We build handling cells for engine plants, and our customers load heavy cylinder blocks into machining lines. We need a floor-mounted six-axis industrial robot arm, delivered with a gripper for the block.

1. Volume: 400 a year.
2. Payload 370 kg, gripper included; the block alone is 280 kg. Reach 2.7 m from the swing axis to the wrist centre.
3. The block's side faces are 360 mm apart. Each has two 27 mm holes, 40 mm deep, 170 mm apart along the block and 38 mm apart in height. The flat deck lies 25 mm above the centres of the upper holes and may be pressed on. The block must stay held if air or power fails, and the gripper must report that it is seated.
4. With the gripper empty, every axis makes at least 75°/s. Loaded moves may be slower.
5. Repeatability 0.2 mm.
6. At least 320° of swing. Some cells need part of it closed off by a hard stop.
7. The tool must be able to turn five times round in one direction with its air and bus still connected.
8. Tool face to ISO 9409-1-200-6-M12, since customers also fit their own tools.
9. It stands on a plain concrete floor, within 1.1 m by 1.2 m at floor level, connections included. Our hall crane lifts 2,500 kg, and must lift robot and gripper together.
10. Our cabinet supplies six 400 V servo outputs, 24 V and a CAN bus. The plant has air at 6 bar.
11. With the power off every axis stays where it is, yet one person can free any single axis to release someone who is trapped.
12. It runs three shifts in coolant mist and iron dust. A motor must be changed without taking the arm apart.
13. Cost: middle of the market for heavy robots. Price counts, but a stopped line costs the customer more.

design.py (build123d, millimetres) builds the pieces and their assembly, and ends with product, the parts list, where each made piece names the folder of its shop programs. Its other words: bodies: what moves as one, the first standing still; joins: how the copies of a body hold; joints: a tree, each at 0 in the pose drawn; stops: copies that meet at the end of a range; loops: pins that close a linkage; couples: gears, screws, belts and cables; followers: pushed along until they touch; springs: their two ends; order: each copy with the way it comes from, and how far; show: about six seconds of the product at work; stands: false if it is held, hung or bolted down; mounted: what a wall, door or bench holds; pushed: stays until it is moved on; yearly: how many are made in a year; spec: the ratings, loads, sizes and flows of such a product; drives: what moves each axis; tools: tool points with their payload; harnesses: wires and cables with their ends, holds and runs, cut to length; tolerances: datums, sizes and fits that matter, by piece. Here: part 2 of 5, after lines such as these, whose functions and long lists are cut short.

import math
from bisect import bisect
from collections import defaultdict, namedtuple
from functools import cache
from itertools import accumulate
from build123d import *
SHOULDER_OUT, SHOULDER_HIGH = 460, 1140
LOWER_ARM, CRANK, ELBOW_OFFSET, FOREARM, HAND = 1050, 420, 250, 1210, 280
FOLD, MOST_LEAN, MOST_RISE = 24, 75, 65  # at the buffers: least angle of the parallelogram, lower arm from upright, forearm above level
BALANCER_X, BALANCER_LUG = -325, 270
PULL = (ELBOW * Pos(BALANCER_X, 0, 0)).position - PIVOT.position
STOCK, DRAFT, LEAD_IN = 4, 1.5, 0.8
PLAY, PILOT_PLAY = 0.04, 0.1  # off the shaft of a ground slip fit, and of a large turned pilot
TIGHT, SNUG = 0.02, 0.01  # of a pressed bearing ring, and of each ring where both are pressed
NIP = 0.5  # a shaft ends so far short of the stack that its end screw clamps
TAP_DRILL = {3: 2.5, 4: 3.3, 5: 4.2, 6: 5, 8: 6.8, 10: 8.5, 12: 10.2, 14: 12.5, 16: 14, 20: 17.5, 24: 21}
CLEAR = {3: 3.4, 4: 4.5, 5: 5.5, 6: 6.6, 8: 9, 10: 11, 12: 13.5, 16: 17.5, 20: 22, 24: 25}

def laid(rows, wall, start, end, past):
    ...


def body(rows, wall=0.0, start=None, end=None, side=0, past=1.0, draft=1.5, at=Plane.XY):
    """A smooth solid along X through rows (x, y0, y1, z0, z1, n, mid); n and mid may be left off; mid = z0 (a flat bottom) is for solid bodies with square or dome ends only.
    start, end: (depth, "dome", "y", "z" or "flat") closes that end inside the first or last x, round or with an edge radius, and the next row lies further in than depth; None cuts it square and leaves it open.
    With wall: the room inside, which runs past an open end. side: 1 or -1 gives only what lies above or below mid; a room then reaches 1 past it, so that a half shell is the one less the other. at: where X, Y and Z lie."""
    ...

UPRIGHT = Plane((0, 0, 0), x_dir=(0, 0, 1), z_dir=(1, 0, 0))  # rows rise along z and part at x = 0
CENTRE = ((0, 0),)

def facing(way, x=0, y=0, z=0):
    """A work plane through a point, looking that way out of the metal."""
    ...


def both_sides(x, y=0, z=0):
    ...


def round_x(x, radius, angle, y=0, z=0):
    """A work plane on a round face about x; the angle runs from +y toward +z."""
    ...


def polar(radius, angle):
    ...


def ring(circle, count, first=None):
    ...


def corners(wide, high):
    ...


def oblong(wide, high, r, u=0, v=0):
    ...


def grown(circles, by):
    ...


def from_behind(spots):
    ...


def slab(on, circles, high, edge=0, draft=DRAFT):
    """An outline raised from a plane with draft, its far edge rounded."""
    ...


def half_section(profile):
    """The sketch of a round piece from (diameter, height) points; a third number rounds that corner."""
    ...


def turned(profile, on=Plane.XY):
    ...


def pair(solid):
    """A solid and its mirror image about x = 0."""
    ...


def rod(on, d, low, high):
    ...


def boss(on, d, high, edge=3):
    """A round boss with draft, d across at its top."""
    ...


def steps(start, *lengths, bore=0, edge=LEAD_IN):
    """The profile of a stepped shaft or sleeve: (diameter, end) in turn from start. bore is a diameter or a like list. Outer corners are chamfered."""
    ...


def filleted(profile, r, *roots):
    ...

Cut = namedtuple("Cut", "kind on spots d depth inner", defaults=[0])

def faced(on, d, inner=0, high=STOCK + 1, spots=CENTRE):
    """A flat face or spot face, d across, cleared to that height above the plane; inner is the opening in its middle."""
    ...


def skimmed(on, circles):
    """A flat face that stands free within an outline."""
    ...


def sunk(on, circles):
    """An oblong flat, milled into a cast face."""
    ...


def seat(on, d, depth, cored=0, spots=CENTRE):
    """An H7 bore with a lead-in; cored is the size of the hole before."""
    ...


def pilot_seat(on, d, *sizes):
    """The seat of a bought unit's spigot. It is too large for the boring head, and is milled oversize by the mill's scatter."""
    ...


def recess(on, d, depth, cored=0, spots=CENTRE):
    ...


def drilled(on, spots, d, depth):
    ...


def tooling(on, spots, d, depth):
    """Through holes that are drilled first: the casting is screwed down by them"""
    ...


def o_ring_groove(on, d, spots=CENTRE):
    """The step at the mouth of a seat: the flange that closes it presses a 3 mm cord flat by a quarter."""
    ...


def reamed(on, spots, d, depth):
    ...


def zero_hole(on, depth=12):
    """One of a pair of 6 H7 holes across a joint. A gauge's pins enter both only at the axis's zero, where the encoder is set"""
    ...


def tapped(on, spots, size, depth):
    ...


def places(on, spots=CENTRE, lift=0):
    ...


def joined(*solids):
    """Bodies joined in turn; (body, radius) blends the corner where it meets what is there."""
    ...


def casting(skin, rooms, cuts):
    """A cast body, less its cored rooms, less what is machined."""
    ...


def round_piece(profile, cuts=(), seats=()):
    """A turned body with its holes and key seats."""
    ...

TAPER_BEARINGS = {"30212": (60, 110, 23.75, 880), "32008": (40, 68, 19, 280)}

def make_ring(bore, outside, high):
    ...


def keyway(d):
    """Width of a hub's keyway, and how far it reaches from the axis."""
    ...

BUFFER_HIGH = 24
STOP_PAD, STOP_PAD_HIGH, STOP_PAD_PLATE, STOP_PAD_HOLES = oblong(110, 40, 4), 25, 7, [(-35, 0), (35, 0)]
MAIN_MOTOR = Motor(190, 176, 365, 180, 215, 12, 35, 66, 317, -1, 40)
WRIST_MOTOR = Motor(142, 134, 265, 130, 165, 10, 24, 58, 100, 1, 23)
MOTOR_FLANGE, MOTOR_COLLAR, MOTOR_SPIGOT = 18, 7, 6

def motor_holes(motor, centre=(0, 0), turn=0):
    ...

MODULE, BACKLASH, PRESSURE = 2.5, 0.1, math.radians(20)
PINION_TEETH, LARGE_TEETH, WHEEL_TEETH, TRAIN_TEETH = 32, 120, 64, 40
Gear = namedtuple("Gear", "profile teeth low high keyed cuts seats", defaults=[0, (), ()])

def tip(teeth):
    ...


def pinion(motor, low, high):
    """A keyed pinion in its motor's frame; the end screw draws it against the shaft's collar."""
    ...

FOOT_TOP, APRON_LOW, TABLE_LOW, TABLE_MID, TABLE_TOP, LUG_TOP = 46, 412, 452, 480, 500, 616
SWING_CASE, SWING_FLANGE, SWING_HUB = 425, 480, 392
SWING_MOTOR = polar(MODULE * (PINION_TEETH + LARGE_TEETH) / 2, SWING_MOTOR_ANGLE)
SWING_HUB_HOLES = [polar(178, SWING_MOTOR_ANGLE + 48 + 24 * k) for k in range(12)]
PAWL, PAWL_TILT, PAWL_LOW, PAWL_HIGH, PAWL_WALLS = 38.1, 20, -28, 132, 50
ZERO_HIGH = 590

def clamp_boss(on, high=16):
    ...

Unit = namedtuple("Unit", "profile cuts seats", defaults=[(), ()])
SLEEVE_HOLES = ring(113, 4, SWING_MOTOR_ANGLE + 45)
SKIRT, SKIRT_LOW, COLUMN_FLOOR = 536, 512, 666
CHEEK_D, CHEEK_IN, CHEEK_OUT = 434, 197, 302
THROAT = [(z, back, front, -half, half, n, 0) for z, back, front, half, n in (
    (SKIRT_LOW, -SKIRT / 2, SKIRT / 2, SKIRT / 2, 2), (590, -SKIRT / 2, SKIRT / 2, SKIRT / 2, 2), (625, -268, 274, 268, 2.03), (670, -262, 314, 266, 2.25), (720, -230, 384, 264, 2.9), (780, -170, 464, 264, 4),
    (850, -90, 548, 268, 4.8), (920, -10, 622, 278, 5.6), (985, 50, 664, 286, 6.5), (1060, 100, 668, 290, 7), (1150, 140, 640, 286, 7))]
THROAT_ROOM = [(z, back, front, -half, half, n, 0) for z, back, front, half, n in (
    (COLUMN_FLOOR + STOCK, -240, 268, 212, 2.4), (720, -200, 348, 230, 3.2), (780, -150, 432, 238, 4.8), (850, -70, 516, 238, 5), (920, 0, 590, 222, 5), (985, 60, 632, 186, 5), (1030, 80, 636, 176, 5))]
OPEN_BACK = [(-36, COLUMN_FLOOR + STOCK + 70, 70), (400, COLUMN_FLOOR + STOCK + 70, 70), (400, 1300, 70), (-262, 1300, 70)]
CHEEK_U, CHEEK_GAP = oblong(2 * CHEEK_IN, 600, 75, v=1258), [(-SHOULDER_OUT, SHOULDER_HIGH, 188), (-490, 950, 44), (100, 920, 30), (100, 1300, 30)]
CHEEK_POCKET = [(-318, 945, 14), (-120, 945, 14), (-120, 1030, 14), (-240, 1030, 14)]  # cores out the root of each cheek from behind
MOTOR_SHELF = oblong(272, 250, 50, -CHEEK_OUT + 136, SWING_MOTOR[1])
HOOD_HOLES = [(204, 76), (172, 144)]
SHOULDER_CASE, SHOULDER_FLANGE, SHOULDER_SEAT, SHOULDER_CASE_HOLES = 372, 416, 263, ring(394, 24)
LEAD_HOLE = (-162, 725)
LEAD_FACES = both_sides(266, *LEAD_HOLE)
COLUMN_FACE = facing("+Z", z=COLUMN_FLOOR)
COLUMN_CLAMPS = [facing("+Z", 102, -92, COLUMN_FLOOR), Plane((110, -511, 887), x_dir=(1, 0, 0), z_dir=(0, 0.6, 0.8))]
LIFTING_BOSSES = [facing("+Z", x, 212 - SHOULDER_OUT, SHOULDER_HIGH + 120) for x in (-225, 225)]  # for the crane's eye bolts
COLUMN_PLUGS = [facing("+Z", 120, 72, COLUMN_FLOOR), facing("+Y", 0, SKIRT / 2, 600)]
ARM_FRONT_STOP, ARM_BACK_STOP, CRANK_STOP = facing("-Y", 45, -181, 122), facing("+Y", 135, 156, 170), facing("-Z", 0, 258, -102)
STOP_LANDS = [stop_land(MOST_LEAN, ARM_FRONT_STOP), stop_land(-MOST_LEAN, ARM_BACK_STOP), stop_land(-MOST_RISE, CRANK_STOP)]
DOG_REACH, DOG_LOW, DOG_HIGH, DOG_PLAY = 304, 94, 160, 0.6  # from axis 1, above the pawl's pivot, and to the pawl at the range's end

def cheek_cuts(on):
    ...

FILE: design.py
COLUMN_CUTS = [
    tooling(COLUMN_FACE.offset(STOCK), [(-285, 122), (-200, 230), (-268, 205), (-282, 60)], 9, 46),
    *[tooling(on, corners(80, 30), 9, 52) for on in both_sides(272, -280, 835)],
    seat(facing("-Z", z=SKIRT_LOW), 485, 58, 470), pilot_seat(facing("-Z", z=574), SWING_HUB, 6, 316),
    faced(COLUMN_FACE, 388, 90), skimmed(COLUMN_FACE, oblong(590, 280, 8, -15, 136)), seat(COLUMN_FACE, 100 + PILOT_PLAY, 35, 92),
    pilot_seat(COLUMN_FACE, MAIN_MOTOR.spigot, 7, 94, [SWING_MOTOR]), o_ring_groove(COLUMN_FACE, MAIN_MOTOR.spigot, [SWING_MOTOR]),
    *[cut for on in both_sides(CHEEK_OUT, -SHOULDER_OUT, SHOULDER_HIGH) for cut in cheek_cuts(on)],
    zero_hole(facing("-Y", 0, -SKIRT / 2, ZERO_HIGH)), *[zero_hole(round_x(x, 220, 90, -SHOULDER_OUT, SHOULDER_HIGH)) for x in (-208, 208)],
    drilled(COLUMN_FACE, SWING_HUB_HOLES, CLEAR[16], 87), tapped(COLUMN_FACE, motor_holes(MAIN_MOTOR, SWING_MOTOR), 12, 22),
    tapped(COLUMN_FACE, SLEEVE_HOLES, 5, 12), tapped(COLUMN_FACE, HOOD_HOLES, 8, 18), *[tapped(on, CENTRE, 24, 32) for on in LIFTING_BOSSES],
    *[tapped(on, STOP_PAD_HOLES, 6, 11) for on in STOP_LANDS], *[tapped(on, CENTRE, 8, 19) for on in COLUMN_CLAMPS], *[tapped(on, CENTRE, 14, 36) for on in COLUMN_PLUGS]]


def column_dog():
    """A wedge on the skirt, whose flanks lie flat on the tipped pawl."""
    tilt = math.radians(PAWL_TILT)
    half = lambda high: high * math.tan(tilt) - PAWL / 2 / math.cos(tilt) - DOG_PLAY
    with BuildPart() as part:
        with BuildSketch(facing("-X", -DOG_REACH, 0, TABLE_MID)):
            Polygon((-half(DOG_LOW), DOG_LOW), (half(DOG_LOW), DOG_LOW), (half(DOG_HIGH), DOG_HIGH), (-half(DOG_HIGH), DOG_HIGH), align=None)
        extrude(amount=-50)
        fillet(part.edges().filter_by(Axis.X), 4)
    return part.part


def stop_lugs():
    return [slab(on.reverse(), oblong(wide, long, 6, u), deep, draft=0) for on, wide, long, u, deep in zip(STOP_LANDS, (120, 136, 122), (48, 60, 50), (0, -9, 0), (36, 60, 70))]


def column_skin():
    axis = facing("+X", 0, -SHOULDER_OUT, SHOULDER_HIGH)
    return joined(
        body(THROAT, draft=0, at=UPRIGHT) - slab(facing("+X", -350), OPEN_BACK, 700, draft=0),
        slab(facing("-Z", z=COLUMN_FLOOR + STOCK), from_behind(MOTOR_SHELF), 42, 16),
        *pair(boss(axis, CHEEK_D, CHEEK_OUT, 2)), column_dog(), stop_lugs()[1],
        *[boss(on.offset(-170), 48, 170) for on in LIFTING_BOSSES], *[boss(on.offset(-26), 74, 26) for on in LEAD_FACES])


def column_rooms():
    low = SKIRT_LOW - 20
    chamber = [(0, low), (470, low), (470, 633, 10), (410, 633, 10), (410, 574), (316, 574), (316, 633, 5), (92, 633), (92, 690), (0, 690)]
    bore = [(SHOULDER_CASE - 8, SHOULDER_SEAT + STOCK), (SHOULDER_FLANGE - 7, SHOULDER_SEAT + STOCK), (SHOULDER_FLANGE - 7, 360), (0, 360)]
    gap = joined(slab(facing("-Y", y=100), CHEEK_U, 840, draft=0), slab(facing("+X", -CHEEK_IN), CHEEK_GAP, 2 * CHEEK_IN, draft=0))
    return [
        body(THROAT_ROOM, draft=0, at=UPRIGHT) - [clamp_boss(COLUMN_CLAMPS[1], 40), *stop_lugs()], gap - stop_lugs()[:2],
        turned(chamber), rod(facing("+Z", *SWING_MOTOR), 94, 560, 690), *pair(slab(facing("+X", 228), CHEEK_POCKET, 32, 6, 0)),
        turned([*[(d, -x) for d, x in bore[::-1]], *bore], facing("+X", 0, -SHOULDER_OUT, SHOULDER_HIGH)), rod(facing("+X", 0, *LEAD_HOLE), 56, -300, 300)]


def make_column():
    return casting(column_skin(), column_rooms(), COLUMN_CUTS)


def make_grommet():
    return round_piece(steps(-38, (56.6, 0), (66, 4), bore=49))


# Hood over the oil filler of axis 1, heights from the column's floor. It slopes out over the skirt, down to the table's lugs.
HOOD = [(-42, -228, 0, 70, 334, 3.4), (0, -220, -4, 80, 304, 3.4), (60, -205, -15, 102, 268, 3.4), (98, -192, -26, 121, 245, 3.4), (114, -183, -35, 133, 234, 3.4), (122, -172, -46, 145, 224, 3.4)]
HOOD_WALL, HOOD_SEAT = 6, facing("+Z", z=10)
HOOD_CUTS = [faced(HOOD_SEAT, 18, high=3, spots=HOOD_HOLES), drilled(HOOD_SEAT, HOOD_HOLES, CLEAR[8], 11)]


def hood_skin():
    """The shell with two screw wells, cut back over the skirt and the column's ring of screws."""
    posts = [rod(Plane(at), 33, 0, 160) for at in places(Plane.XY, HOOD_HOLES)]
    with BuildPart() as part:
        add(body(HOOD, draft=0, at=UPRIGHT))
        add(body(HOOD[:-1], HOOD_WALL, draft=0, at=UPRIGHT) - posts, mode=Mode.SUBTRACT)
        add(turned([(0, -50), (SKIRT + 12, -50), (SKIRT + 12, 0), (394, 0), (394, 20), (0, 20)]), mode=Mode.SUBTRACT)
        add([rod(Plane(at), 21, 2, 160) for at in places(HOOD_SEAT, HOOD_HOLES)], mode=Mode.SUBTRACT)
    return part.part


def make_column_hood():
    return casting(hood_skin(), [], HOOD_CUTS)


# ---------------------------------------------------------------- Axes 2 and 3: reducers and motor covers, outward from the hub's face
HUB_FACE, HUB_RIM, HUB_PILOT = 165, 190, 325  # each reducer's output is sunk into its link's hub
HUB_HOLES, SPIGOT_HOLES, HUB_DOWEL, COVER_HOLES = ring(240, 16), ring(160, 12), [(0, 146)], ring(305, 18)
CASE_SEAT, CASE_FLANGE, OUTPUT_BACK, COVER_BACK, COVER_RING, MOTOR_FACE, COVER_PILOT = SHOULDER_SEAT - HUB_FACE, 125, 150, 139, 185, 205, 280
SHOULDER_REDUCER = {
    "case": Unit(steps(29, (SHOULDER_CASE - PLAY, CASE_SEAT), (SHOULDER_FLANGE, CASE_FLANGE), (368, COVER_BACK), (COVER_PILOT - PLAY, COVER_BACK + 6), bore=[(325.1, 39.95), (337.1, 75.05), (325.1, 111), (266.5, COVER_BACK + 6)]),
                 [recess(facing("+Z", z=CASE_FLANGE), CLEAR[12], CASE_FLANGE - CASE_SEAT, spots=SHOULDER_CASE_HOLES), tapped(facing("+Z", z=COVER_BACK), COVER_HOLES, 10, 18)]),
    "output": Unit(steps(0, (HUB_PILOT - PLAY, 40), (337, 75), (HUB_PILOT, 110), (266, OUTPUT_BACK), (210, 169), bore=[(0, 80), (42.1, 131), (60, 169)]),
                   [recess(facing("+Z", z=OUTPUT_BACK), CLEAR[16], OUTPUT_BACK, spots=HUB_HOLES), tapped(facing("-Z"), SPIGOT_HOLES, 16, 36), reamed(facing("-Z"), HUB_DOWEL, 12, 17)])}
INPUT_GEAR = steps(-105, (42, -72), (57, -MOTOR_COLLAR), bore=[(CLEAR[10], -67), (MAIN_MOTOR.shaft, -MOTOR_COLLAR)])
COVER_PLUGS = [polar(116, a) for a in (90, 270)]
LUG, LUG_THICK = [(0, BALANCER_LUG, 50), (-68, 146, 24), (68, 146, 24)], 2 * (-BALANCER_X - HUB_FACE - COVER_BACK)
BUMP = [(*polar(222, 74), 36), (*polar(160, 106), 24), (*polar(160, 42), 24)]  # on the right cover, where the left has its lug
COVER_INSIDE, COVER_OUTSIDE, LUG_FACE = facing("-Z", z=COVER_BACK), facing("+Z", z=MOTOR_FACE), facing("+Z", 0, BALANCER_LUG, COVER_BACK + LUG_THICK)
COVER_CUTS = [
    skimmed(COVER_INSIDE, [(0, 0, CHEEK_D / 2 + 2), (0, BALANCER_LUG, 52)]), pilot_seat(COVER_INSIDE, COVER_PILOT, 7, 272), o_ring_groove(COVER_INSIDE, COVER_PILOT),
    faced(COVER_OUTSIDE, 266, 70), pilot_seat(COVER_OUTSIDE, MAIN_MOTOR.spigot, 7, 70), o_ring_groove(COVER_OUTSIDE, MAIN_MOTOR.spigot),
    recess(facing("+Z", z=COVER_RING), 18, 11, spots=COVER_HOLES),
    drilled(facing("+Z", z=COVER_RING), COVER_HOLES, CLEAR[10], COVER_RING - COVER_BACK + 1), drilled(COVER_OUTSIDE, COVER_PLUGS, 10, 36),
    tapped(COVER_OUTSIDE, motor_holes(MAIN_MOTOR), 12, 20), tapped(COVER_OUTSIDE, COVER_PLUGS, 14, 14)]
LUG_CUTS = [faced(LUG_FACE, 62, 38, 3), seat(LUG_FACE, 46, LUG_THICK + 0.5, 38)]


def cover_skin(lug, thick):
    back = facing("+Z", z=COVER_BACK - STOCK)
    return joined(boss(back, CHEEK_D, 16 + STOCK, 14), (boss(back, 332, COVER_RING - COVER_BACK + STOCK), 5), boss(back, 258, MOTOR_FACE - COVER_BACK + 2 * STOCK), slab(back, lug, thick + STOCK, 8))


def cover_room():
    return turned([(0, 100), (272, 100), (272, 172, 3), (70, 172), (70, 240), (0, 240)])


def motor_cover_cast():
    return cover_skin(BUMP, 28), [cover_room()]


def balancer_cover_cast():
    return cover_skin(LUG, LUG_THICK + 1), [cover_room(), rod(LUG_FACE, 38, -80, 30)]


def make_motor_cover():
    return casting(*motor_cover_cast(), COVER_CUTS)


def make_balancer_cover():
    return casting(*balancer_cover_cast(), COVER_CUTS + LUG_CUTS)


def hub_cuts(on, cored, thick):
    """The socket for a reducer's output, from the hub's rim."""
    floor = on.offset(HUB_FACE - HUB_RIM)
    return [faced(on, 366, HUB_PILOT - 8), faced(floor, HUB_PILOT - 10, cored), seat(on, HUB_PILOT + PILOT_PLAY, HUB_RIM - HUB_FACE, HUB_PILOT - 12), tapped(floor, HUB_HOLES, 16, thick), reamed(floor, HUB_DOWEL, 12, 15)]


def make_input_gear():
    wide, reach = keyway(MAIN_MOTOR.shaft)
    with BuildPart() as part:
        revolve(half_section(INPUT_GEAR), Axis.Z)
        add(Solid.make_box(reach, wide, 66, Plane((0, -wide / 2, -66))), mode=Mode.SUBTRACT)
    return part.part


# ---------------------------------------------------------------- Lower arm: z from the shoulder axis to the elbow axis
ARM_ROWS = [(0, -168, 172, -110, 178), (170, -140, 172, -114, 168), (330, -108, 164, -143, 161), (480, -96, 151, -172, 157), (660, -88, 134, -180, 153), (820, -82, 110, -156, 146), (925, -80, 92, -113, 113), (LOWER_ARM, -80, 82, -108, 108)]
ARM_ROOM = [(40, -140, 150, -56, 122), (150, -122, 152, -58, 124), (330, -90, 145, -123, 142), (480, -78, 133, -154, 139), (660, -70, 116, -162, 135), (815, -64, 92, -137, 127), (920, -62, 74, -90, 90), (1000, -60, 64, -70, 70), (1080, -54, 54, -68, 68)]
FORK_LEFT, FORK_RIGHT, LEG_FACE, HEAD_FACE = -62, 128, -115, 118
ARM_CLAMPS = [facing("+Y", 70, -140, 280), facing("+Y", 10, -104, 700)]
ROD_EYE_D = 104
FOLD_STOP = facing("+Y", 0, polar(CRANK, FOLD)[1] - 30 - BUFFER_HIGH, LOWER_ARM / 2)  # at both ends of the fold, the rod's shank meets this buffer
ELBOW_NIPPLES, ELBOW_VENTS = ([round_x(x, 85, angle, z=LOWER_ARM) for x in (-102.5, 102.5)] for angle in (-25, 205))  # they open between each cup and its seal
ARM_CUTS = [
    *[tooling(on, [(0, 420), (0, 700)], 9, 55) for on in both_sides(180)],
    *hub_cuts(facing("+X", HUB_RIM), 196, 48), zero_hole(round_x(182, 180, 90)),
    faced(facing("-X", LEG_FACE), 356, 236), seat(facing("-X", LEG_FACE), 250 - TIGHT, 24, 236),
    *[cut for on in both_sides(HEAD_FACE, 0, LOWER_ARM) for cut in (faced(on, 176, 94), seat(on, 110 - TIGHT, 38, 94), seat(on, 100, 47, 94))],
    tapped(FOLD_STOP, CENTRE, 10, 17), *[cut for on in ELBOW_NIPPLES + ELBOW_VENTS for cut in (drilled(on, CENTRE, 5, 32), tapped(on, CENTRE, 8, 12))],
    tapped(facing("-Y", 35, -181, 150), [(u, 0) for u in (-45, -15, 15, 45)], 8, 14),
    *[tapped(on.offset(-26).reverse(), CENTRE, 8, 30) for on in ARM_CLAMPS]]


def box_beam(rows, corner):
    """A box girder along z with round corners; its front and back fall away from the parting at x = 0."""
    lean, sections = math.tan(math.radians(2.5)), []
    for z, back, front, left, right, *_ in laid(rows, 0, None, None, 0):
        points = [(0, -front), (right, lean * right - front), (right, -back - lean * right), (0, -back), (left, lean * left - back), (left, -front - lean * left)]
        face = Face(Wire.make_polygon([(x, y, z) for x, y in points]))
        sections.append(face.fillet_2d(corner, [v for v in face.vertices() if abs(v.X) > 1]).outer_wire())
    return Solid.make_loft(sections)


def arm_skin():
    return joined(
        box_beam(ARM_ROWS, 24),
        (boss(facing("+X", 60), 354, HUB_RIM + STOCK - 60, 6), 10), boss(facing("-X", -20), 348, STOCK - LEG_FACE - 20, 6),
        *pair(boss(facing("+X", z=LOWER_ARM), 168, HEAD_FACE + STOCK, 6)),
        slab(ARM_FRONT_STOP.offset(-20), oblong(130, 62, 8, -10, 19), 20, 3), slab(ARM_BACK_STOP.offset(-30), oblong(80, 52, 8, 17), 30, 3),
        boss(FOLD_STOP.offset(-32), 64, 32))


def arm_rooms():
    return [
        box_beam(ARM_ROOM, 12) - [clamp_boss(on) for on in ARM_CLAMPS],
        slab(facing("-Y", (FORK_LEFT + FORK_RIGHT) / 2, 230, -90), oblong(FORK_RIGHT - FORK_LEFT, 290, 12), 460, draft=0),
        slab(facing("+Y", 0, 100, 110), oblong(72, 200, 30), 100, draft=0),  # the rod lies in this slot with the forearm right up
        slab(facing("+X", -56), oblong(170, 280, 30, 65, 1030), 112, draft=0),  # the harness leaves through the back of the head
        turned([(0, -170), (236, -170), (236, -40), (196, -40), (196, HUB_FACE + STOCK), (HUB_PILOT - 8, HUB_FACE + STOCK), (HUB_PILOT - 8, 240), (0, 240)], facing("+X")), rod(facing("+X", z=LOWER_ARM), 94, -170, 170)]


def make_lower_arm():
    return casting(arm_skin(), arm_rooms(), ARM_CUTS)


# ---------------------------------------------------------------- Crank, parallel rod and their pins
CLEVIS_IN, CLEVIS_OUT, PIN_SEAT, ROD_EYE = 35, 60, 52, 30
CRANK_BRIDGE, BRIDGE_CORE, CRANK_WEB = [(236, -75, 27), (335, -74, 28), (308, -28, 26)], (300, -58), 53
PIN_FLANGE, PIN_SCREWS = 84, ring(69, 3)


def clevis_cuts():
    ears = both_sides(CLEVIS_OUT, CRANK)
    return [*[cut for on in ears for cut in (faced(on, PIN_FLANGE + 4, 44, 14), seat(on, PIN_SEAT, 28, 44))], tapped(ears[0], PIN_SCREWS, 6, 14)]


CRANK_CUTS = [
    tooling(facing("-X", -HUB_RIM), [(-200, 10), (-160, -125)], 11, CRANK_WEB + 4),
    *hub_cuts(facing("-X", -HUB_RIM), 100, 50), zero_hole(round_x(-157, 178, 90)),
    faced(facing("+X", FORK_LEFT - STOCK), 224, 100),
    Cut("spigot", facing("+X", FORK_LEFT - STOCK), CENTRE, 200 - PLAY, FORK_LEFT - STOCK - LEG_FACE + 1, 222),  # the support bearing floats here
    *clevis_cuts(), drilled(facing("-X", -HUB_FACE), SPIGOT_HOLES, CLEAR[16], 100)]


def crank_skin():
    """The rod pulls with 42 kN at the reducer's rated load, 160 beside the web: web and bridge are sized for that bending and twist. The controller allows peaks of 70 kN."""
    web, ear = CRANK_WEB + 2 - HUB_RIM, [(CRANK, 0, 56), (250, -74, 25), (335, -74, 25)]
    return joined(
        turned([(0, -HUB_RIM - STOCK), (356, -HUB_RIM - STOCK), (356, -150, 5), (330, -150), (330, -136), (280, -120, 20), (211, -120, 3), (208, FORK_LEFT), (0, FORK_LEFT)], facing("+X")),
        slab(facing("-X", web), from_behind([(0, 0, 174), (332, -71, 39), (308, -28, 38)]), CRANK_WEB, 16, 1), (slab(facing("+X", web - 10), CRANK_BRIDGE, CLEVIS_OUT + 15 - web, 2, 0), 8),
        *pair(slab(facing("+X", CLEVIS_IN), ear, CLEVIS_OUT + STOCK - CLEVIS_IN, 5)))


def crank_rooms():
    return [turned([(0, -240), (HUB_PILOT - 8, -240), (HUB_PILOT - 8, -HUB_FACE - STOCK), (100, -HUB_FACE - STOCK), (100, -20), (0, -20)], facing("+X")),
            rod(facing("+X", 0, CRANK), 44, -90, 90), rod(facing("+X", 0, *BRIDGE_CORE), 34, -230, 105)]


def make_crank():
    return casting(crank_skin(), crank_rooms(), CRANK_CUTS)


ROD_ROWS = [(20, -44, 44, -24, 24, 5, 0), (130, -29, 29, -24, 24, 5, 0), (LOWER_ARM / 2, -31, 31, -27, 27, 5, 0), (LOWER_ARM - 130, -29, 29, -24, 24, 5, 0), (LOWER_ARM - 20, -44, 44, -24, 24, 5, 0)]
ROD_ENDS = [(0, 0), (0, LOWER_ARM)]
ROD_NIPPLES, ROD_VENTS = ([round_x(0, ROD_EYE_D / 2 + 1, side * angle, z=z) for side, (_, z) in zip((-1, 1), ROD_ENDS)] for angle in (45, 135))
ROD_CUTS = [
    tooling(facing("+X", 28), [(0, 110), (0, LOWER_ARM - 110)], 9, 56), *[cut for on in both_sides(ROD_EYE) for cut in (faced(on, 112, 58, spots=ROD_ENDS), seat(on, 68 - TIGHT, 27, 58, ROD_ENDS))],
    *[cut for on in ROD_NIPPLES + ROD_VENTS for cut in (drilled(on, CENTRE, 4, 26), tapped(on, CENTRE, 8, 11))]]


def rod_skin():
    return joined(body(ROD_ROWS, at=UPRIGHT), *[half for _, z in ROD_ENDS for half in pair(boss(facing("+X", z=z), ROD_EYE_D, ROD_EYE + STOCK, 6))])


def rod_rooms():
    return [turned([(0, -70), (54, -70), (58, -34), (58, 34), (54, 70), (0, 70)], facing("+X", z=z)) for _, z in ROD_ENDS]


def make_parallel_rod():
    return casting(rod_skin(), rod_rooms(), ROD_CUTS)


# The pin's flange is screwed to one ear. The sleeve floats in the other, and its screw draws it hard against the pin's end; shims behind the cones set their preload.
PIN_END, PIN_HEAD, SHIM = 48, 8, 0.5
ROD_PIN = Unit(steps(-PIN_END, (39.99, 22 + SHIM), (PIN_SEAT - PLAY, CLEVIS_OUT), (PIN_FLANGE, CLEVIS_OUT + PIN_HEAD)),
               [tapped(facing("-Z", z=-PIN_END), CENTRE, 12, 26), drilled(facing("+Z", z=CLEVIS_OUT + PIN_HEAD), PIN_SCREWS, CLEAR[6], PIN_HEAD + 1)])
PIN_SLEEVE = Unit(steps(22 + SHIM, (PIN_SEAT - PLAY, CLEVIS_OUT + 6), bore=[(40.03, PIN_END), (CLEAR[12], CLEVIS_OUT + 6)]))

# ---------------------------------------------------------------- Balancer: z from its pivot toward the elbow
TUBE_D, TUBE_WALL, TUBE_LOW, TUBE_LONG, COLLAR = 177.8, 7.94, 170, 520, 202
PULL_ROD_D, PULL_ROD_LONG, ROD_END_NECK = 38.1, 500, 60
PISTON_AT = PULL.length - ROD_END_NECK - PULL_ROD_LONG - 45
FORK_OUT, COLLAR_SCREWS, PIVOT_SCREWS = 49, 13, ring(56, 3, 90)
TUBE_END, TUBE_END_LONG, TUBE_BORE, BAND_GROOVE = 177.2, 28, 162.2, (159.1, 6, 16)  # the tube's ends are ground and its bore is honed; the groove's diameter and edges
# Wire, outside, coils, seat on the piston. Neighbours are wound with opposite hands and guide each other; all are greased
SPRINGS = {"Outer spring": (15, 157, 11.5, 22), "Middle spring": (11.5, 119, 15.5, 28), "Inner spring": (8, 89, 21, 34)}
SPRING_PRELOAD = 150  # the three pull 4.3 kN with the arm upright and 11 kN at 75 degrees; the wire's corrected shear runs from 290 to 740 MPa


def radial(d, z):
    return [Plane((*polar(d / 2, a), z), x_dir=(0, 0, 1), z_dir=(*polar(1, a), 0)) for a in range(0, 360, 45)]


def spring_length(name):
    return round(TUBE_LOW + TUBE_LONG - PISTON_AT - SPRINGS[name][3], 2)


def make_spring(name):
    wire, outside, _, _ = SPRINGS[name]
    return make_ring(outside - 2 * wire, outside, spring_length(name))


BALANCER_TUBE = Unit([(TUBE_BORE, 0), (TUBE_END, 0), (TUBE_END, TUBE_END_LONG), (TUBE_D, TUBE_END_LONG), (TUBE_D, TUBE_LONG - TUBE_END_LONG), (TUBE_END, TUBE_LONG - TUBE_END_LONG), (TUBE_END, TUBE_LONG), (TUBE_BORE, TUBE_LONG)],
                     [tapped(on, CENTRE, 8, 11) for z in (COLLAR_SCREWS, TUBE_LONG - COLLAR_SCREWS) for on in radial(TUBE_D, z)])
BALANCER_CAP = Unit(steps(-26, (COLLAR, 18), bore=[(TUBE_END + PILOT_PLAY, 0), (44.45, 18)], edge=1.5), [drilled(on, CENTRE, CLEAR[8], 14) for on in radial(COLLAR, -COLLAR_SCREWS)])
GUIDE_BUSH = Unit(steps(-3.2, (50.8, 0), (44.51, 18), bore=PULL_ROD_D + 0.1, edge=0.5))
PISTON = Unit(steps(0, (161.2, 22), (124, 28), (93, 34), (70, 45), bore=[(33, 21), (CLEAR[20], 45)]))
PULL_ROD = Unit([(0, 0), (PULL_ROD_D, 0), (PULL_ROD_D, PULL_ROD_LONG), (0, PULL_ROD_LONG)], [tapped(facing("-Z"), CENTRE, 20, 36), tapped(facing("+Z", z=PULL_ROD_LONG), CENTRE, 24, 46)])
PIVOT_HEAD = facing("+Z", z=FORK_OUT + PIN_HEAD)
PIVOT_PIN = Unit(steps(-FORK_OUT, (39.96, FORK_OUT), (70, FORK_OUT + PIN_HEAD)),  # grease runs from the nipple in its head to both unloaded sides of the bush
                 [tapped(PIVOT_HEAD, CENTRE, 8, 10), drilled(PIVOT_HEAD, CENTRE, TAP_DRILL[8], 54), drilled(facing("+X", 20, 0, 6), CENTRE, 5.5, 41), drilled(PIVOT_HEAD, PIVOT_SCREWS, CLEAR[6], PIN_HEAD + 1)])
PIVOT_BUSH = Unit(steps(-LUG_THICK / 2, (46.06, LUG_THICK / 2), (56, LUG_THICK / 2 + 2), bore=40.06, edge=0.5))  # pressing closes the bore to 40
FORK_CUTS = [
    tapped(facing("-Z", z=150), [(0, -58), (0, 58)], 12, 20),  # they vent the tube; jacking screws in them hold the piston while the unit is pinned or taken off
    pilot_seat(facing("+Z", z=TUBE_LOW + 26), TUBE_END, 26, 150),
    *[cut for on in both_sides(FORK_OUT) for cut in (faced(on, 74, 32), seat(on, 40, 27, 32))], tapped(facing("-X", -FORK_OUT), PIVOT_SCREWS, 6, 14),
    *[drilled(on.offset(2), CENTRE, CLEAR[8], 16) for on in radial(COLLAR, TUBE_LOW + COLLAR_SCREWS)]]


def fork_skin():
    ear = slab(facing("+X", LUG_THICK / 2 + 3), [(0, 0, 44), (62, 148, 12), (-62, 148, 12)], FORK_OUT + STOCK - LUG_THICK / 2 - 3, 6)
    return joined(turned([(0, 150), (COLLAR, 150, 8), (COLLAR, TUBE_LOW + 26, 3), (0, TUBE_LOW + 26)]), *[(side, 8) for side in pair(ear)])


def fork_rooms():
    return [rod(facing("+X"), 32, -90, 90), turned([(0, TUBE_LOW - 4), (150, TUBE_LOW - 4, 3), (150, TUBE_LOW + STOCK), (168, TUBE_LOW + STOCK, 3), (168, TUBE_LOW + 110), (0, TUBE_LOW + 110)])]


def make_balancer_fork():
    return casting(fork_skin(), fork_rooms(), FORK_CUTS)


Stud = namedtuple("Stud", "d relief long groove shoulder")
EYE_STUD, EYE_FACES = Stud(24, 19.5, 40, 5, 38), both_sides(13)
ROD_END_CUTS = [*[faced(on, 100, high=12) for on in EYE_FACES], recess(EYE_FACES[0], 56, 27), seat(EYE_FACES[0], 62 - TIGHT, 24, 56)]


def studded(stud, z, end):
    """The profile of a bar that runs from z to end, with a threaded stud below it."""
    d, relief, long, groove, shoulder = stud
    return [(0, z - long), (relief, z - long), (d, z - long + (d - relief) / 2), (d, z - groove), (relief, z - groove), (relief, z), (shoulder, z), (shoulder, end), (0, end)]


def rod_end_skin(shank):
    return joined(turned([(0, -16), (92, -16, 3), (93, 0), (92, 16, 3), (0, 16)], facing("+X")), turned(shank))


def make_rod_end():
    return casting(rod_end_skin(studded(EYE_STUD, -ROD_END_NECK, -36)), [], ROD_END_CUTS)


def make_eye_bearing_ring():
    with BuildPart() as part:
        Cylinder(31, 22)
        Sphere(26.54, mode=Mode.SUBTRACT)
    return part.part


def make_eye_bearing_ball():
    with BuildPart() as part:
        Sphere(26.5)
        Cylinder(30, 28, mode=Mode.INTERSECT)
        Cylinder(20, 28, mode=Mode.SUBTRACT)
    return part.part


# ---------------------------------------------------------------- Elbow housing: origin on the elbow axis, tail along +y
EAR_FACE, BARREL_FRONT, BARREL_BACK, BULKHEAD = 184, 150, -60, 15  # the last three along axis 4
AXIS_4 = facing("-Y", z=ELBOW_OFFSET)
REARWARD = Plane((0, 0, 0), x_dir=(0, 1, 0), z_dir=(1, 0, 0))  # rows run along y: low, high, inner and outer side
EAR_ROWS = [(-102, -102, 102, 124, 180, 6), (20, -102, 104, 124, 180, 6), (112, -56, 120, 119, 178, 5), (235, -50, 128, 100, 168, 4), (325, -40, 112, 70, 122, 3)]
TAIL_ROWS = [(30, -72, 94, 128, 176, 5), (130, -16, 96, 126, 174, 5), (205, 2, 94, 106, 158, 5), (290, -18, 78, 58, 110, 5), (360, -40, 58, 38, 72, 5), (CRANK, -46, 46, 38, 60, 5)]
SHAFT_HOLES, ROLL_HUB_HOLES, ROLL_CASE_HOLES, CASE_HOLES, CASE_DOWELS = ring(122, 8), ring(160, 12), ring(224, 16), ring(270, 10), [polar(135, a) for a in (36, 144)]
ELBOW_BACK = facing("+Y", 0, -BARREL_BACK, ELBOW_OFFSET)
TAIL_CLAMP = facing("+Z", 0, 285, 26)
ELBOW_PLUG, ROLL_CASE, ROLL_SEAL = facing("+Z", 0, 20, ELBOW_OFFSET + 160), 270, 290
ELBOW_CUTS = [
    tooling(AXIS_4.offset(BULKHEAD + STOCK), ring(206, 2, 0), 9, 36),  # they let the oil through
    *[tooling(on, [(u, 50)], 11, 66) for on, u in zip(both_sides(182), (130, -130))], *[tooling(on, [(u, 62)], 11, 66) for on, u in zip(both_sides(182), (-76, 76))],
    faced(AXIS_4.offset(BARREL_FRONT), 312, ROLL_CASE + 7), seat(AXIS_4.offset(BARREL_FRONT), ROLL_SEAL, 16, ROLL_CASE + 7),
    faced(AXIS_4.offset(BULKHEAD), 198, 100), pilot_seat(AXIS_4.offset(BULKHEAD), 110, 7, 100), faced(ELBOW_BACK, 338, 226),
    *[cut for on in both_sides(EAR_FACE) for cut in (faced(on, 166, 82), seat(on, 90, 64, 82), tapped(on, SHAFT_HOLES, 10, 24))], *clevis_cuts(),
    tapped(AXIS_4.offset(BULKHEAD), ROLL_HUB_HOLES, 12, 34), tapped(ELBOW_BACK, CASE_HOLES, 10, 23), reamed(ELBOW_BACK, CASE_DOWELS, 10, 14),
    tapped(TAIL_CLAMP, CENTRE, 8, 20), drilled(ELBOW_PLUG.offset(3), CENTRE, 10, 52), tapped(ELBOW_PLUG.offset(3), CENTRE, 14, 15), zero_hole(facing("+Z", 0, -122, ELBOW_OFFSET + 155))]


def elbow_skin():
    barrel = [(0, BARREL_BACK - STOCK), (332, BARREL_BACK - STOCK), (332, -44, 20), (312, 0, 120), (308, BARREL_FRONT + STOCK), (0, BARREL_FRONT + STOCK)]
    side = joined(body(EAR_ROWS, start=(102, "z"), draft=0, at=UPRIGHT), (body(TAIL_ROWS, draft=0, at=REARWARD), 20), boss(facing("+X", 150), 160, EAR_FACE + STOCK - 150), boss(facing("+X", CLEVIS_IN, CRANK), 104, CLEVIS_OUT + STOCK - CLEVIS_IN, 5))
    return joined(turned(barrel, AXIS_4), *[(ear, 10) for ear in pair(side.solid())], (slab(facing("+X", -84), oblong(52, 36, 14, 285, 8), 168, draft=0), 8))


def elbow_rooms():
    hollow = [(0, -100), (226, -100), (226, -12, 3), (100, -12), (100, BULKHEAD + STOCK), (ROLL_CASE + 7, BULKHEAD + STOCK, 3), (ROLL_CASE + 7, 200), (0, 200)]
    return [turned(hollow, AXIS_4), rod(facing("+X"), 82, -215, 215), rod(facing("+X", 0, CRANK), 44, -90, 90)]


def make_elbow_housing():
    return casting(elbow_skin(), elbow_rooms(), ELBOW_CUTS)


CONE_BACK = HEAD_FACE - 38 + TAPER_BEARINGS["30212"][2] + SHIM - EAR_FACE
STUB_END = -BALANCER_X + 14 - EAR_FACE
ELBOW_SHAFT = Unit(filleted(steps(CONE_BACK - 23, (59.99, CONE_BACK), (90 - PLAY, 0), (148, 14), (66, 50), (50, STUB_END - 28), (39.99, STUB_END - NIP)), 5, (66, 14), (50, 50)),
                   [drilled(facing("+Z", z=14), SHAFT_HOLES, CLEAR[10], 15), tapped(facing("+Z", z=STUB_END - NIP), CENTRE, 12, 26)])

# Guide arm for the air hoses: two screws of the right elbow shaft hold it. z runs outward from that shaft's flange, v is up.
GUIDE_HOLES, GUIDE_AT, GUIDE_THICK, GUIDE_ENDS = SHAFT_HOLES[5:7], (0, -150), 14, (-38, 52)
GUIDE_WEB = [(*GUIDE_AT, 21), *[(*at, 13) for at in GUIDE_HOLES[::-1]]]
GUIDE_TOP, GUIDE_TIP = facing("+Z", z=GUIDE_THICK), facing("+Z", *GUIDE_AT, GUIDE_ENDS[1])
GUIDE_CUTS = [sunk(facing("-Z", 0, -58), oblong(96, 44, 10)), faced(GUIDE_TOP, 18, spots=GUIDE_HOLES), drilled(GUIDE_TOP, GUIDE_HOLES, CLEAR[10], GUIDE_THICK + 1), tapped(GUIDE_TIP, CENTRE, 12, 20)]


def guide_arm_skin():
    low, high = GUIDE_ENDS
    barrel = turned([(0, low), (50, low, 5), (56, -6, 20), (56, GUIDE_THICK + 6, 20), (44, high, 4), (0, high)], facing("+Z", *GUIDE_AT))
    return joined(barrel, (slab(facing("+Z", z=-3), GUIDE_WEB, GUIDE_THICK + 6, 3), 2))


def guide_arm_rooms():
    """The barrel is cored out from its inner end"""
    return [turned([(0, GUIDE_ENDS[0] - 30), (34, GUIDE_ENDS[0] - 30), (30, 24, 8), (0, 24)], facing("+Z", *GUIDE_AT))]


def make_guide_arm():
    return casting(guide_arm_skin(), guide_arm_rooms(), GUIDE_CUTS)


# ---------------------------------------------------------------- Wrist drive behind the elbow: z forward along axis 4, y up
CASE_FLOOR, CASE_BACK, PLATE_BACK, MOTOR_TURN = -76, -168, -194, 19
MOTOR_ANGLES = {4: 148, 5: 205, 6: 60}
MOTOR_AT = {axis: polar(MODULE * (PINION_TEETH + (LARGE_TEETH if axis == 4 else WHEEL_TEETH)) / 2, angle) for axis, angle in MOTOR_ANGLES.items()}
GEAR_CASE = [(0, 0, 178), (130, 10, 96), (*MOTOR_AT[6], 99), (-55, 250, -62), (-205, 130, 106), (*MOTOR_AT[5], 98)]
GEAR_ROOM = [(0, 0, 159), (130, 10, 72), (*MOTOR_AT[6], 75), (-55, 250, -86), (-205, 130, 82), (*MOTOR_AT[5], 62)]
PLATE_HOLES = [(0, -168), (112, -126), (213, 0), (140, 140), (20, 184), (-150, 207), (-275, 192), (-278, 68), (-212, -20), (-80, -148)]
PLATE_DOWELS = [(185, -55), (-220, 222)]
BRACKET_HOLES, HOLDER_HOLE = [(98, 180), (119, 166)], (-228, 34)
CASE_FRONT, CASE_REAR, PLATE_FRONT, PLATE_REAR = facing("+Z", z=BARREL_BACK), facing("-Z", z=CASE_BACK), facing("+Z", z=CASE_BACK), facing("-Z", z=PLATE_BACK)


CASE_CUTS = [
    tooling(CASE_FRONT.offset(STOCK), ring(190, 4), 9, 24),
    skimmed(CASE_FRONT, grown(GEAR_CASE, 2)), skimmed(CASE_REAR, from_behind(grown(GEAR_CASE, 2))), faced(facing("-Z", z=CASE_FLOOR), 22, spots=CASE_HOLES),
    drilled(CASE_FRONT, CASE_HOLES, CLEAR[10], 17), reamed(CASE_FRONT, CASE_DOWELS, 10, 21), tapped(CASE_FRONT, BRACKET_HOLES, 8, 16), tapped(CASE_FRONT, [HOLDER_HOLE], 16, 27),
    tapped(CASE_REAR, from_behind(PLATE_HOLES), 8, 20), reamed(CASE_REAR, from_behind(PLATE_DOWELS), 10, 14)]


def gear_case_skin():
    return slab(facing("+Z", z=CASE_BACK - STOCK), GEAR_CASE, BARREL_BACK - CASE_BACK + 2 * STOCK, 14, 1)


def gear_case_rooms():
    return [slab(facing("+Z", z=CASE_BACK - 30), GEAR_ROOM, CASE_FLOOR - CASE_BACK + 27, 5, 1) - boss(facing("-Z", *HOLDER_HOLE, CASE_FLOOR), 44, 26), turned([(0, -90), (152, -90), (148, -40), (0, -40)])]


def make_gear_case():
    return casting(gear_case_skin(), gear_case_rooms(), CASE_CUTS)


PLATE_PLUGS, PLATE_CLAMP = [(40, -130), (170, 10)], facing("-Z", 150, -70, PLATE_BACK)
PLATE_CUTS = [
    tooling(PLATE_REAR.offset(STOCK), from_behind(PLATE_HOLES), CLEAR[8], 36),
    skimmed(PLATE_FRONT, grown(GEAR_CASE, 2)), seat(PLATE_FRONT, 62, 14.4), recess(PLATE_FRONT.offset(-14.4), 52, 2),  # the wheels have 0.4 of end float
    skimmed(PLATE_REAR, from_behind(grown(GEAR_CASE, 2))),
    pilot_seat(PLATE_REAR, WRIST_MOTOR.spigot, 7, 90, from_behind(MOTOR_AT.values())), o_ring_groove(PLATE_REAR, WRIST_MOTOR.spigot, from_behind(MOTOR_AT.values())),
    tapped(PLATE_REAR, from_behind([p for at in MOTOR_AT.values() for p in motor_holes(WRIST_MOTOR, at, MOTOR_TURN)]), 10, 15),
    reamed(PLATE_FRONT, PLATE_DOWELS, 10, 28), tapped(PLATE_REAR, from_behind(PLATE_PLUGS), 14, 30), tapped(PLATE_CLAMP, CENTRE, 8, 15)]


def motor_plate_skin():
    return slab(facing("+Z", z=PLATE_BACK - STOCK), GEAR_CASE, CASE_BACK - PLATE_BACK + 2 * STOCK)


def motor_plate_rooms():
    return [turned([(0, -10), (90, -10), (93, 32), (0, 32)], facing("+Z", *at, PLATE_BACK)) for at in MOTOR_AT.values()]


def make_motor_plate():
    return casting(motor_plate_skin(), motor_plate_rooms(), PLATE_CUTS)


# Axis 4: the reducer's carrier stands on the bulkhead and its case turns the forearm, on two taper roller bearings 70 apart
FOREARM_ROOT, ROLL_INPUT, ROLL_INPUT_HOLES, ROLL_WHEEL_HOLES = 157, -22, ring(78, 6), ring(116, 8)
ROLL_REDUCER = {
    "carrier": Unit(steps(BULKHEAD - 5, (110 - PLAY, BULKHEAD), (194, 26), (226, 50), (214, 96), (226, 120), (194, 153), bore=[(96.1, 59.95), (106.1, 110.05), (96.1, 153)]),
                    [recess(facing("+Z", z=153), CLEAR[12], 153 - BULKHEAD, spots=ROLL_HUB_HOLES), recess(facing("+Z", z=153), 20, 20, spots=ROLL_HUB_HOLES)]),
    "case": Unit(steps(26, (ROLL_CASE - PLAY, FOREARM_ROOT), (125 - PLAY, FOREARM_ROOT + 4), bore=[(226.1, 50.05), (214.1, 95.95), (226.1, 120.05), (194.1, 153.5), (96.1, FOREARM_ROOT + 4)]),
                 [tapped(facing("+Z", z=FOREARM_ROOT), ROLL_CASE_HOLES, 10, 24), recess(facing("+Z", z=FOREARM_ROOT), 28, 4, spots=ROLL_HUB_HOLES)]),
    "input": Unit(steps(ROLL_INPUT, (96 - PLAY, 60), (106, 110), (96, 156), bore=58), [tapped(facing("-Z", z=ROLL_INPUT), ROLL_INPUT_HOLES, 8, 16)])}
ROLL_SHAFT = Unit(steps(-93, (132 - PLAY, ROLL_INPUT + 3), bore=[(100, ROLL_INPUT - 12), (58, ROLL_INPUT), (96, ROLL_INPUT + 3)]),
                  [drilled(facing("+Z", z=ROLL_INPUT), ROLL_INPUT_HOLES, CLEAR[8], 13), tapped(facing("-Z", z=-93), ROLL_WHEEL_HOLES, 8, 16)])
ROLL_WHEEL = Gear(steps(-110, (tip(LARGE_TEETH), -90), bore=[(80 - TIGHT, -96), (72, -93), (132, -90)]), LARGE_TEETH, -110, -90, cuts=[drilled(facing("-Z", z=-110), ROLL_WHEEL_HOLES, CLEAR[8], 18)])
BEND_SHAFT_D, BEND_SHAFT_WALL, FLANGE_SHAFT_D = 34.925, 6.35, 19.05  # centreless ground stock
BEND_SEAT, FLANGE_SEAT = 34.4, FLANGE_SHAFT_D - TIGHT  # bores of the mitre gears. The shafts are too long for the lathe, and their ends are only ground
BEND_WHEEL = Gear(steps(-140, (tip(WHEEL_TEETH), -122), (58, -112), (49.99, -90), bore=[(62 - TIGHT, -127), (52, -125), (BEND_SEAT, -90)]), WHEEL_TEETH, -140, -122, BEND_SEAT)

FLANGE_WHEEL = Gear(steps(-182, (35 + TIGHT, CASE_BACK), (42, -162), (tip(WHEEL_TEETH), -144), (42, -141), (34.99, -127), bore=FLANGE_SHAFT_D + 0.03), WHEEL_TEETH, -162, -144, FLANGE_SHAFT_D)
WRIST_PINIONS = {axis: pinion(WRIST_MOTOR, PLATE_BACK - wheel.high, PLATE_BACK - wheel.low + 2) for axis, wheel in ((4, ROLL_WHEEL), (5, BEND_WHEEL), (6, FLANGE_WHEEL))}

# ---------------------------------------------------------------- Forearm and the two shafts inside it
CROSS = 2 * MODULE * TRAIN_TEETH  # wrist centre to the cross shafts
APEX, LARGE_SEAT, SMALL_SEAT = FOREARM - CROSS, 116, 96  # the seats of the gear carriers, from the bevel gears' apex
FOREARM_TIP, TIP_HOLES = APEX - LARGE_SEAT, ring(180, 12)
SMALL_HUB, LARGE_HUB, HUB_LIP = (29, 65.9), (68, 102.1), 2  # both ends of a mitre gear's bore, from the apex, and the lip at its inner end
# Each shaft is pressed into its mitre gear up to the lip. The tube's ends are stepped down, so that a fitting sleeve can cover the rear key seat while it passes the seals.
BEND_BORE, BEND_TIP, FLANGE_TIP, END_TAPER = BEND_SHAFT_D - 2 * BEND_SHAFT_WALL, APEX - LARGE_HUB[0] - HUB_LIP, APEX - SMALL_HUB[0] - HUB_LIP, 0.96
BEND_SHAFT = Unit([(BEND_BORE, -125), (BEND_SHAFT_D - END_TAPER, -125), (BEND_SEAT - 0.03, -123), (BEND_SEAT - 0.03, -86), (BEND_SHAFT_D, -83), (BEND_SHAFT_D, BEND_TIP - 36), (BEND_SEAT + TIGHT, BEND_TIP - 33),
                   (BEND_SEAT + TIGHT, BEND_TIP - 2), (BEND_SHAFT_D - END_TAPER, BEND_TIP), (BEND_BORE, BEND_TIP)], seats=[(BEND_SEAT, -107), (BEND_SEAT, APEX - 87)])
FLANGE_SHAFT = Unit([(0, -180), (FLANGE_SHAFT_D - END_TAPER, -180), (FLANGE_SHAFT_D, -178), (FLANGE_SHAFT_D, FLANGE_TIP - 2), (FLANGE_SHAFT_D - END_TAPER, FLANGE_TIP), (0, FLANGE_TIP)],
                    seats=[(FLANGE_SHAFT_D, -153), (FLANGE_SHAFT_D, APEX - 48)])
FOREARM_REAR, FOREARM_FRONT = facing("-Z", z=FOREARM_ROOT), facing("+Z", z=FOREARM_TIP)
SADDLE_ANGLE, SADDLE_HIGH = 130, 90  # two bosses for conduit holders, on the far side
SADDLES = [Plane((*polar(SADDLE_HIGH, SADDLE_ANGLE), z), x_dir=(*polar(1, SADDLE_ANGLE + 90), 0), z_dir=(*polar(1, SADDLE_ANGLE), 0)) for z in (380, 700)]
FOREARM_CUTS = [
    tooling(FOREARM_REAR.offset(STOCK), ROLL_CASE_HOLES, CLEAR[10], 25),
    skimmed(FOREARM_REAR, oblong(264, 264, 20)), pilot_seat(FOREARM_REAR, 125, 5, 40), seat(FOREARM_REAR.offset(-5), 52, 8, 40),
    faced(FOREARM_FRONT, 212, 124), seat(FOREARM_FRONT, 142, 16, 124),
    drilled(FOREARM_FRONT, TIP_HOLES, CLEAR[10], 21), *[tapped(on, CENTRE, 12, 16) for on in SADDLES], zero_hole(facing("+Y", 0, 130, FOREARM_ROOT + 9))]


def forearm_skin():
    root, end = FOREARM_ROOT - STOCK, FOREARM_TIP + STOCK
    tube = turned([(0, root), (260, root), (260, FOREARM_ROOT + 20, 3), (192, FOREARM_ROOT + 20, 6), (168, 290, 300), (148, 800, 8), (162, 808, 4), (162, 824, 4), (152, 830, 4), (154, FOREARM_TIP - 20, 4), (204, FOREARM_TIP - 20, 3), (204, end), (0, end)])
    return joined(tube, *[boss(on.offset(-22), 32, 22) for on in SADDLES])


def forearm_rooms():
    return [turned([(0, 90), (40, 90), (40, 183), (150, 183, 12), (130, 290, 300), (118, 780, 60), (124, 830, 60), (124, FOREARM_TIP + 90), (0, FOREARM_TIP + 90)])]


def make_forearm():
    return casting(forearm_skin(), forearm_rooms(), FOREARM_CUTS)


# ---------------------------------------------------------------- Wrist: origin at its centre, x along axis 5, z forward
WRIST_GAP, TILT_FACE, TOP_FACE, BOTTOM_FACE, COVER_THICK = 83, 78, 128, 126, 12.7
PAN_FLOOR, PAN_TOP = 70, 84  # from the lower cheek: the inner face that carries the idler, and the outside
TOP_CHEEK = [(0, 0, 106), (0, -CROSS, 86)]
BOTTOM_CHEEK = [*[(*polar(117, a), 35) for a in range(0, 181, 60)], (-152, -165, -62), (0, -CROSS, 92), (152, -165, -62)]  # the waist clears the tilted hand
BEND_CASE, BEND_FLANGE, BEND_HUB = 224, 252, 92
NECK = [(-LARGE_SEAT - CROSS - STOCK, -102, 102, -102, 102, 2, 0), (-290, -100, 100, -106, 104, 2.1, 0), (-250, -84, 84, -112, 106, 3, 0), (-210, -72, 72, -112, 106, 5, 0), (-128, -71, 71, -112, 106, 6, 0)]
TOP_HOLES = [polar(94, a) for a in range(-10, 191, 20)] + [(-83, -95), (83, -95)] + [(u, v - CROSS) for u, v in (polar(76, a) for a in (180, 240, 300, 360))]
BOTTOM_HOLES = [polar(141, a) for a in range(0, 181, 60)] + [(-90, -110), (90, -110)] + [(u, v - CROSS) for u, v in (polar(83, a) for a in (195, 245, 295, 345))]
BEND_CASE_HOLES, BEND_HUB_HOLES, SMALL_HOLES, LARGE_HOLES = ring(238, 16), ring(116, 12), ring(115, 4), ring(128, 4)
WRIST_BACK, TOP_FLOOR, BOTTOM_FLOOR = facing("-Z", z=-CROSS - LARGE_SEAT), facing("+X", SMALL_SEAT), facing("-X", -LARGE_SEAT)
GEAR_AXES, WRIST_TOOLING = [(0, 0), (0, -CROSS)], [(-55, -131), (55, -131)]
BOTTOM_POCKET = [(0, 0, 128), (-104, -150, -36), (0, -CROSS, 73), (104, -150, -36)]
TOP_DOWELS, BOTTOM_DOWELS = [(-83, -55), (83, -55)], [(-78, -150), (78, -150)]  # they hold the idlers at their centre distance
BUFFER_PADS = [facing("+Y", 0, 101, -268), facing("-Y", 0, -101, -268)]
NECK_PLUGS = [facing("+Y", 0, 72, -CROSS + 10), facing("-Y", 0, -72, -CROSS + 10)]  # fill and drain the oil bath of the nested mitre gears
WRIST_CUTS = [
    *[cut for on in (TOP_FLOOR.offset(STOCK), BOTTOM_FLOOR.offset(STOCK)) for cut in (tooling(on, WRIST_TOOLING, 6.6, 42), tapped(on, WRIST_TOOLING, 8, 11))],
    reamed(facing("+X", TOP_FACE), TOP_DOWELS, 6, 11), reamed(facing("-X", -BOTTOM_FACE), BOTTOM_DOWELS, 6, 11),
    skimmed(facing("+X", TOP_FACE), grown(TOP_CHEEK, 2)), skimmed(facing("-X", -BOTTOM_FACE), grown(BOTTOM_CHEEK, 2)), faced(WRIST_BACK, 212, 104),
    faced(TOP_FLOOR, 127, 72, spots=GEAR_AXES), seat(TOP_FLOOR, 80, 15, 72), seat(TOP_FLOOR, 80, 42, 72, GEAR_AXES[1:]),
    faced(BOTTOM_FLOOR, BEND_FLANGE + 2, BEND_CASE - 8), pilot_seat(BOTTOM_FLOOR, BEND_CASE, 35, BEND_CASE - 8), faced(BOTTOM_FLOOR, 144, 104, spots=GEAR_AXES[1:]), seat(BOTTOM_FLOOR, 112, 46, 104, GEAR_AXES[1:]), seat(WRIST_BACK, 112, 46, 104),
    tapped(TOP_FLOOR, [(u, v + z) for _, z in GEAR_AXES for u, v in SMALL_HOLES], 5, 10), tapped(BOTTOM_FLOOR, BEND_CASE_HOLES, 8, 18), tapped(BOTTOM_FLOOR, [(u, v - CROSS) for u, v in LARGE_HOLES], 5, 10),
    tapped(WRIST_BACK, LARGE_HOLES, 5, 10), tapped(WRIST_BACK, TIP_HOLES, 10, 19),
    tapped(facing("+X", TOP_FACE), TOP_HOLES, 6, 14), tapped(facing("-X", -BOTTOM_FACE), BOTTOM_HOLES, 6, 14), *[tapped(on, CENTRE, 10, 17) for on in BUFFER_PADS],
    *[tapped(on, CENTRE, 14, 20) for on in NECK_PLUGS], zero_hole(facing("+Y", 92, 106))]


def wrist_skin():
    return joined(
        body(NECK, end=(71, "z"), draft=0, at=UPRIGHT),
        (slab(facing("+X", WRIST_GAP), TOP_CHEEK, TOP_FACE + STOCK - WRIST_GAP, draft=1), 10), (slab(facing("-X", -WRIST_GAP), BOTTOM_CHEEK, BOTTOM_FACE + STOCK - WRIST_GAP, draft=1), 10),
        *[boss(on.offset(-30), 58, 30) for on in BUFFER_PADS])


def wrist_rooms():
    return [
        slab(TOP_FLOOR.offset(STOCK), [(0, 0, 65), (0, -CROSS, 65)], 60, draft=-1), slab(BOTTOM_FLOOR.offset(STOCK), BOTTOM_POCKET, 40, draft=0),
        turned([(0, -130), (104, -130), (104, -72), (116, -72), (116, 56, 10), (72, 56), (72, 110), (0, 110)], facing("+X", z=-CROSS)),
        turned([(0, 0), (114, 0), (114, 72), (104, 72), (104, 160), (0, 160)], facing("-Z", z=-CROSS)),
        turned([(0, -130), (BEND_CASE - 8, -130), (BEND_CASE - 8, 0), (72, 0), (72, 110), (0, 110)], facing("+X"))]


def make_wrist_housing():
    return casting(wrist_skin(), wrist_rooms(), WRIST_CUTS)


COVER_TOP, PAN_OUTSIDE, PAN_SEATS, PAN_INSIDE = facing("+Z", z=COVER_THICK), facing("+Z", z=PAN_TOP), facing("+Z", z=COVER_THICK - 4), facing("-Z", z=PAN_FLOOR)
IDLER_AT, COVER_PLUG = [(0, -CROSS / 2)], [(28, -60)]
TOP_CUTS = [drilled(COVER_TOP, TOP_HOLES, CLEAR[6], 14), recess(COVER_TOP, 11, 4, CLEAR[6], TOP_HOLES), drilled(COVER_TOP, IDLER_AT, CLEAR[8], 14), reamed(COVER_TOP, TOP_DOWELS, 6, 14), tapped(COVER_TOP, COVER_PLUG, 14, 16),
            seat(facing("-Z"), 20, 5, CLEAR[8], IDLER_AT)]
TROUGH = [(*at, 63) for at in GEAR_AXES]
BOTTOM_CUTS = [
    skimmed(facing("-Z"), grown(BOTTOM_CHEEK, 2)), faced(PAN_INSIDE, 28, high=3, spots=IDLER_AT), seat(PAN_INSIDE, 20, 5, 0, IDLER_AT), skimmed(PAN_OUTSIDE, grown(TROUGH, 2)), faced(PAN_SEATS, 11, high=3, spots=BOTTOM_HOLES),
    drilled(PAN_SEATS, BOTTOM_HOLES, CLEAR[6], 10), drilled(PAN_OUTSIDE, IDLER_AT, CLEAR[8], 14), reamed(facing("-Z"), BOTTOM_DOWELS, 6, 14), tapped(PAN_OUTSIDE, COVER_PLUG, 14, 12)]
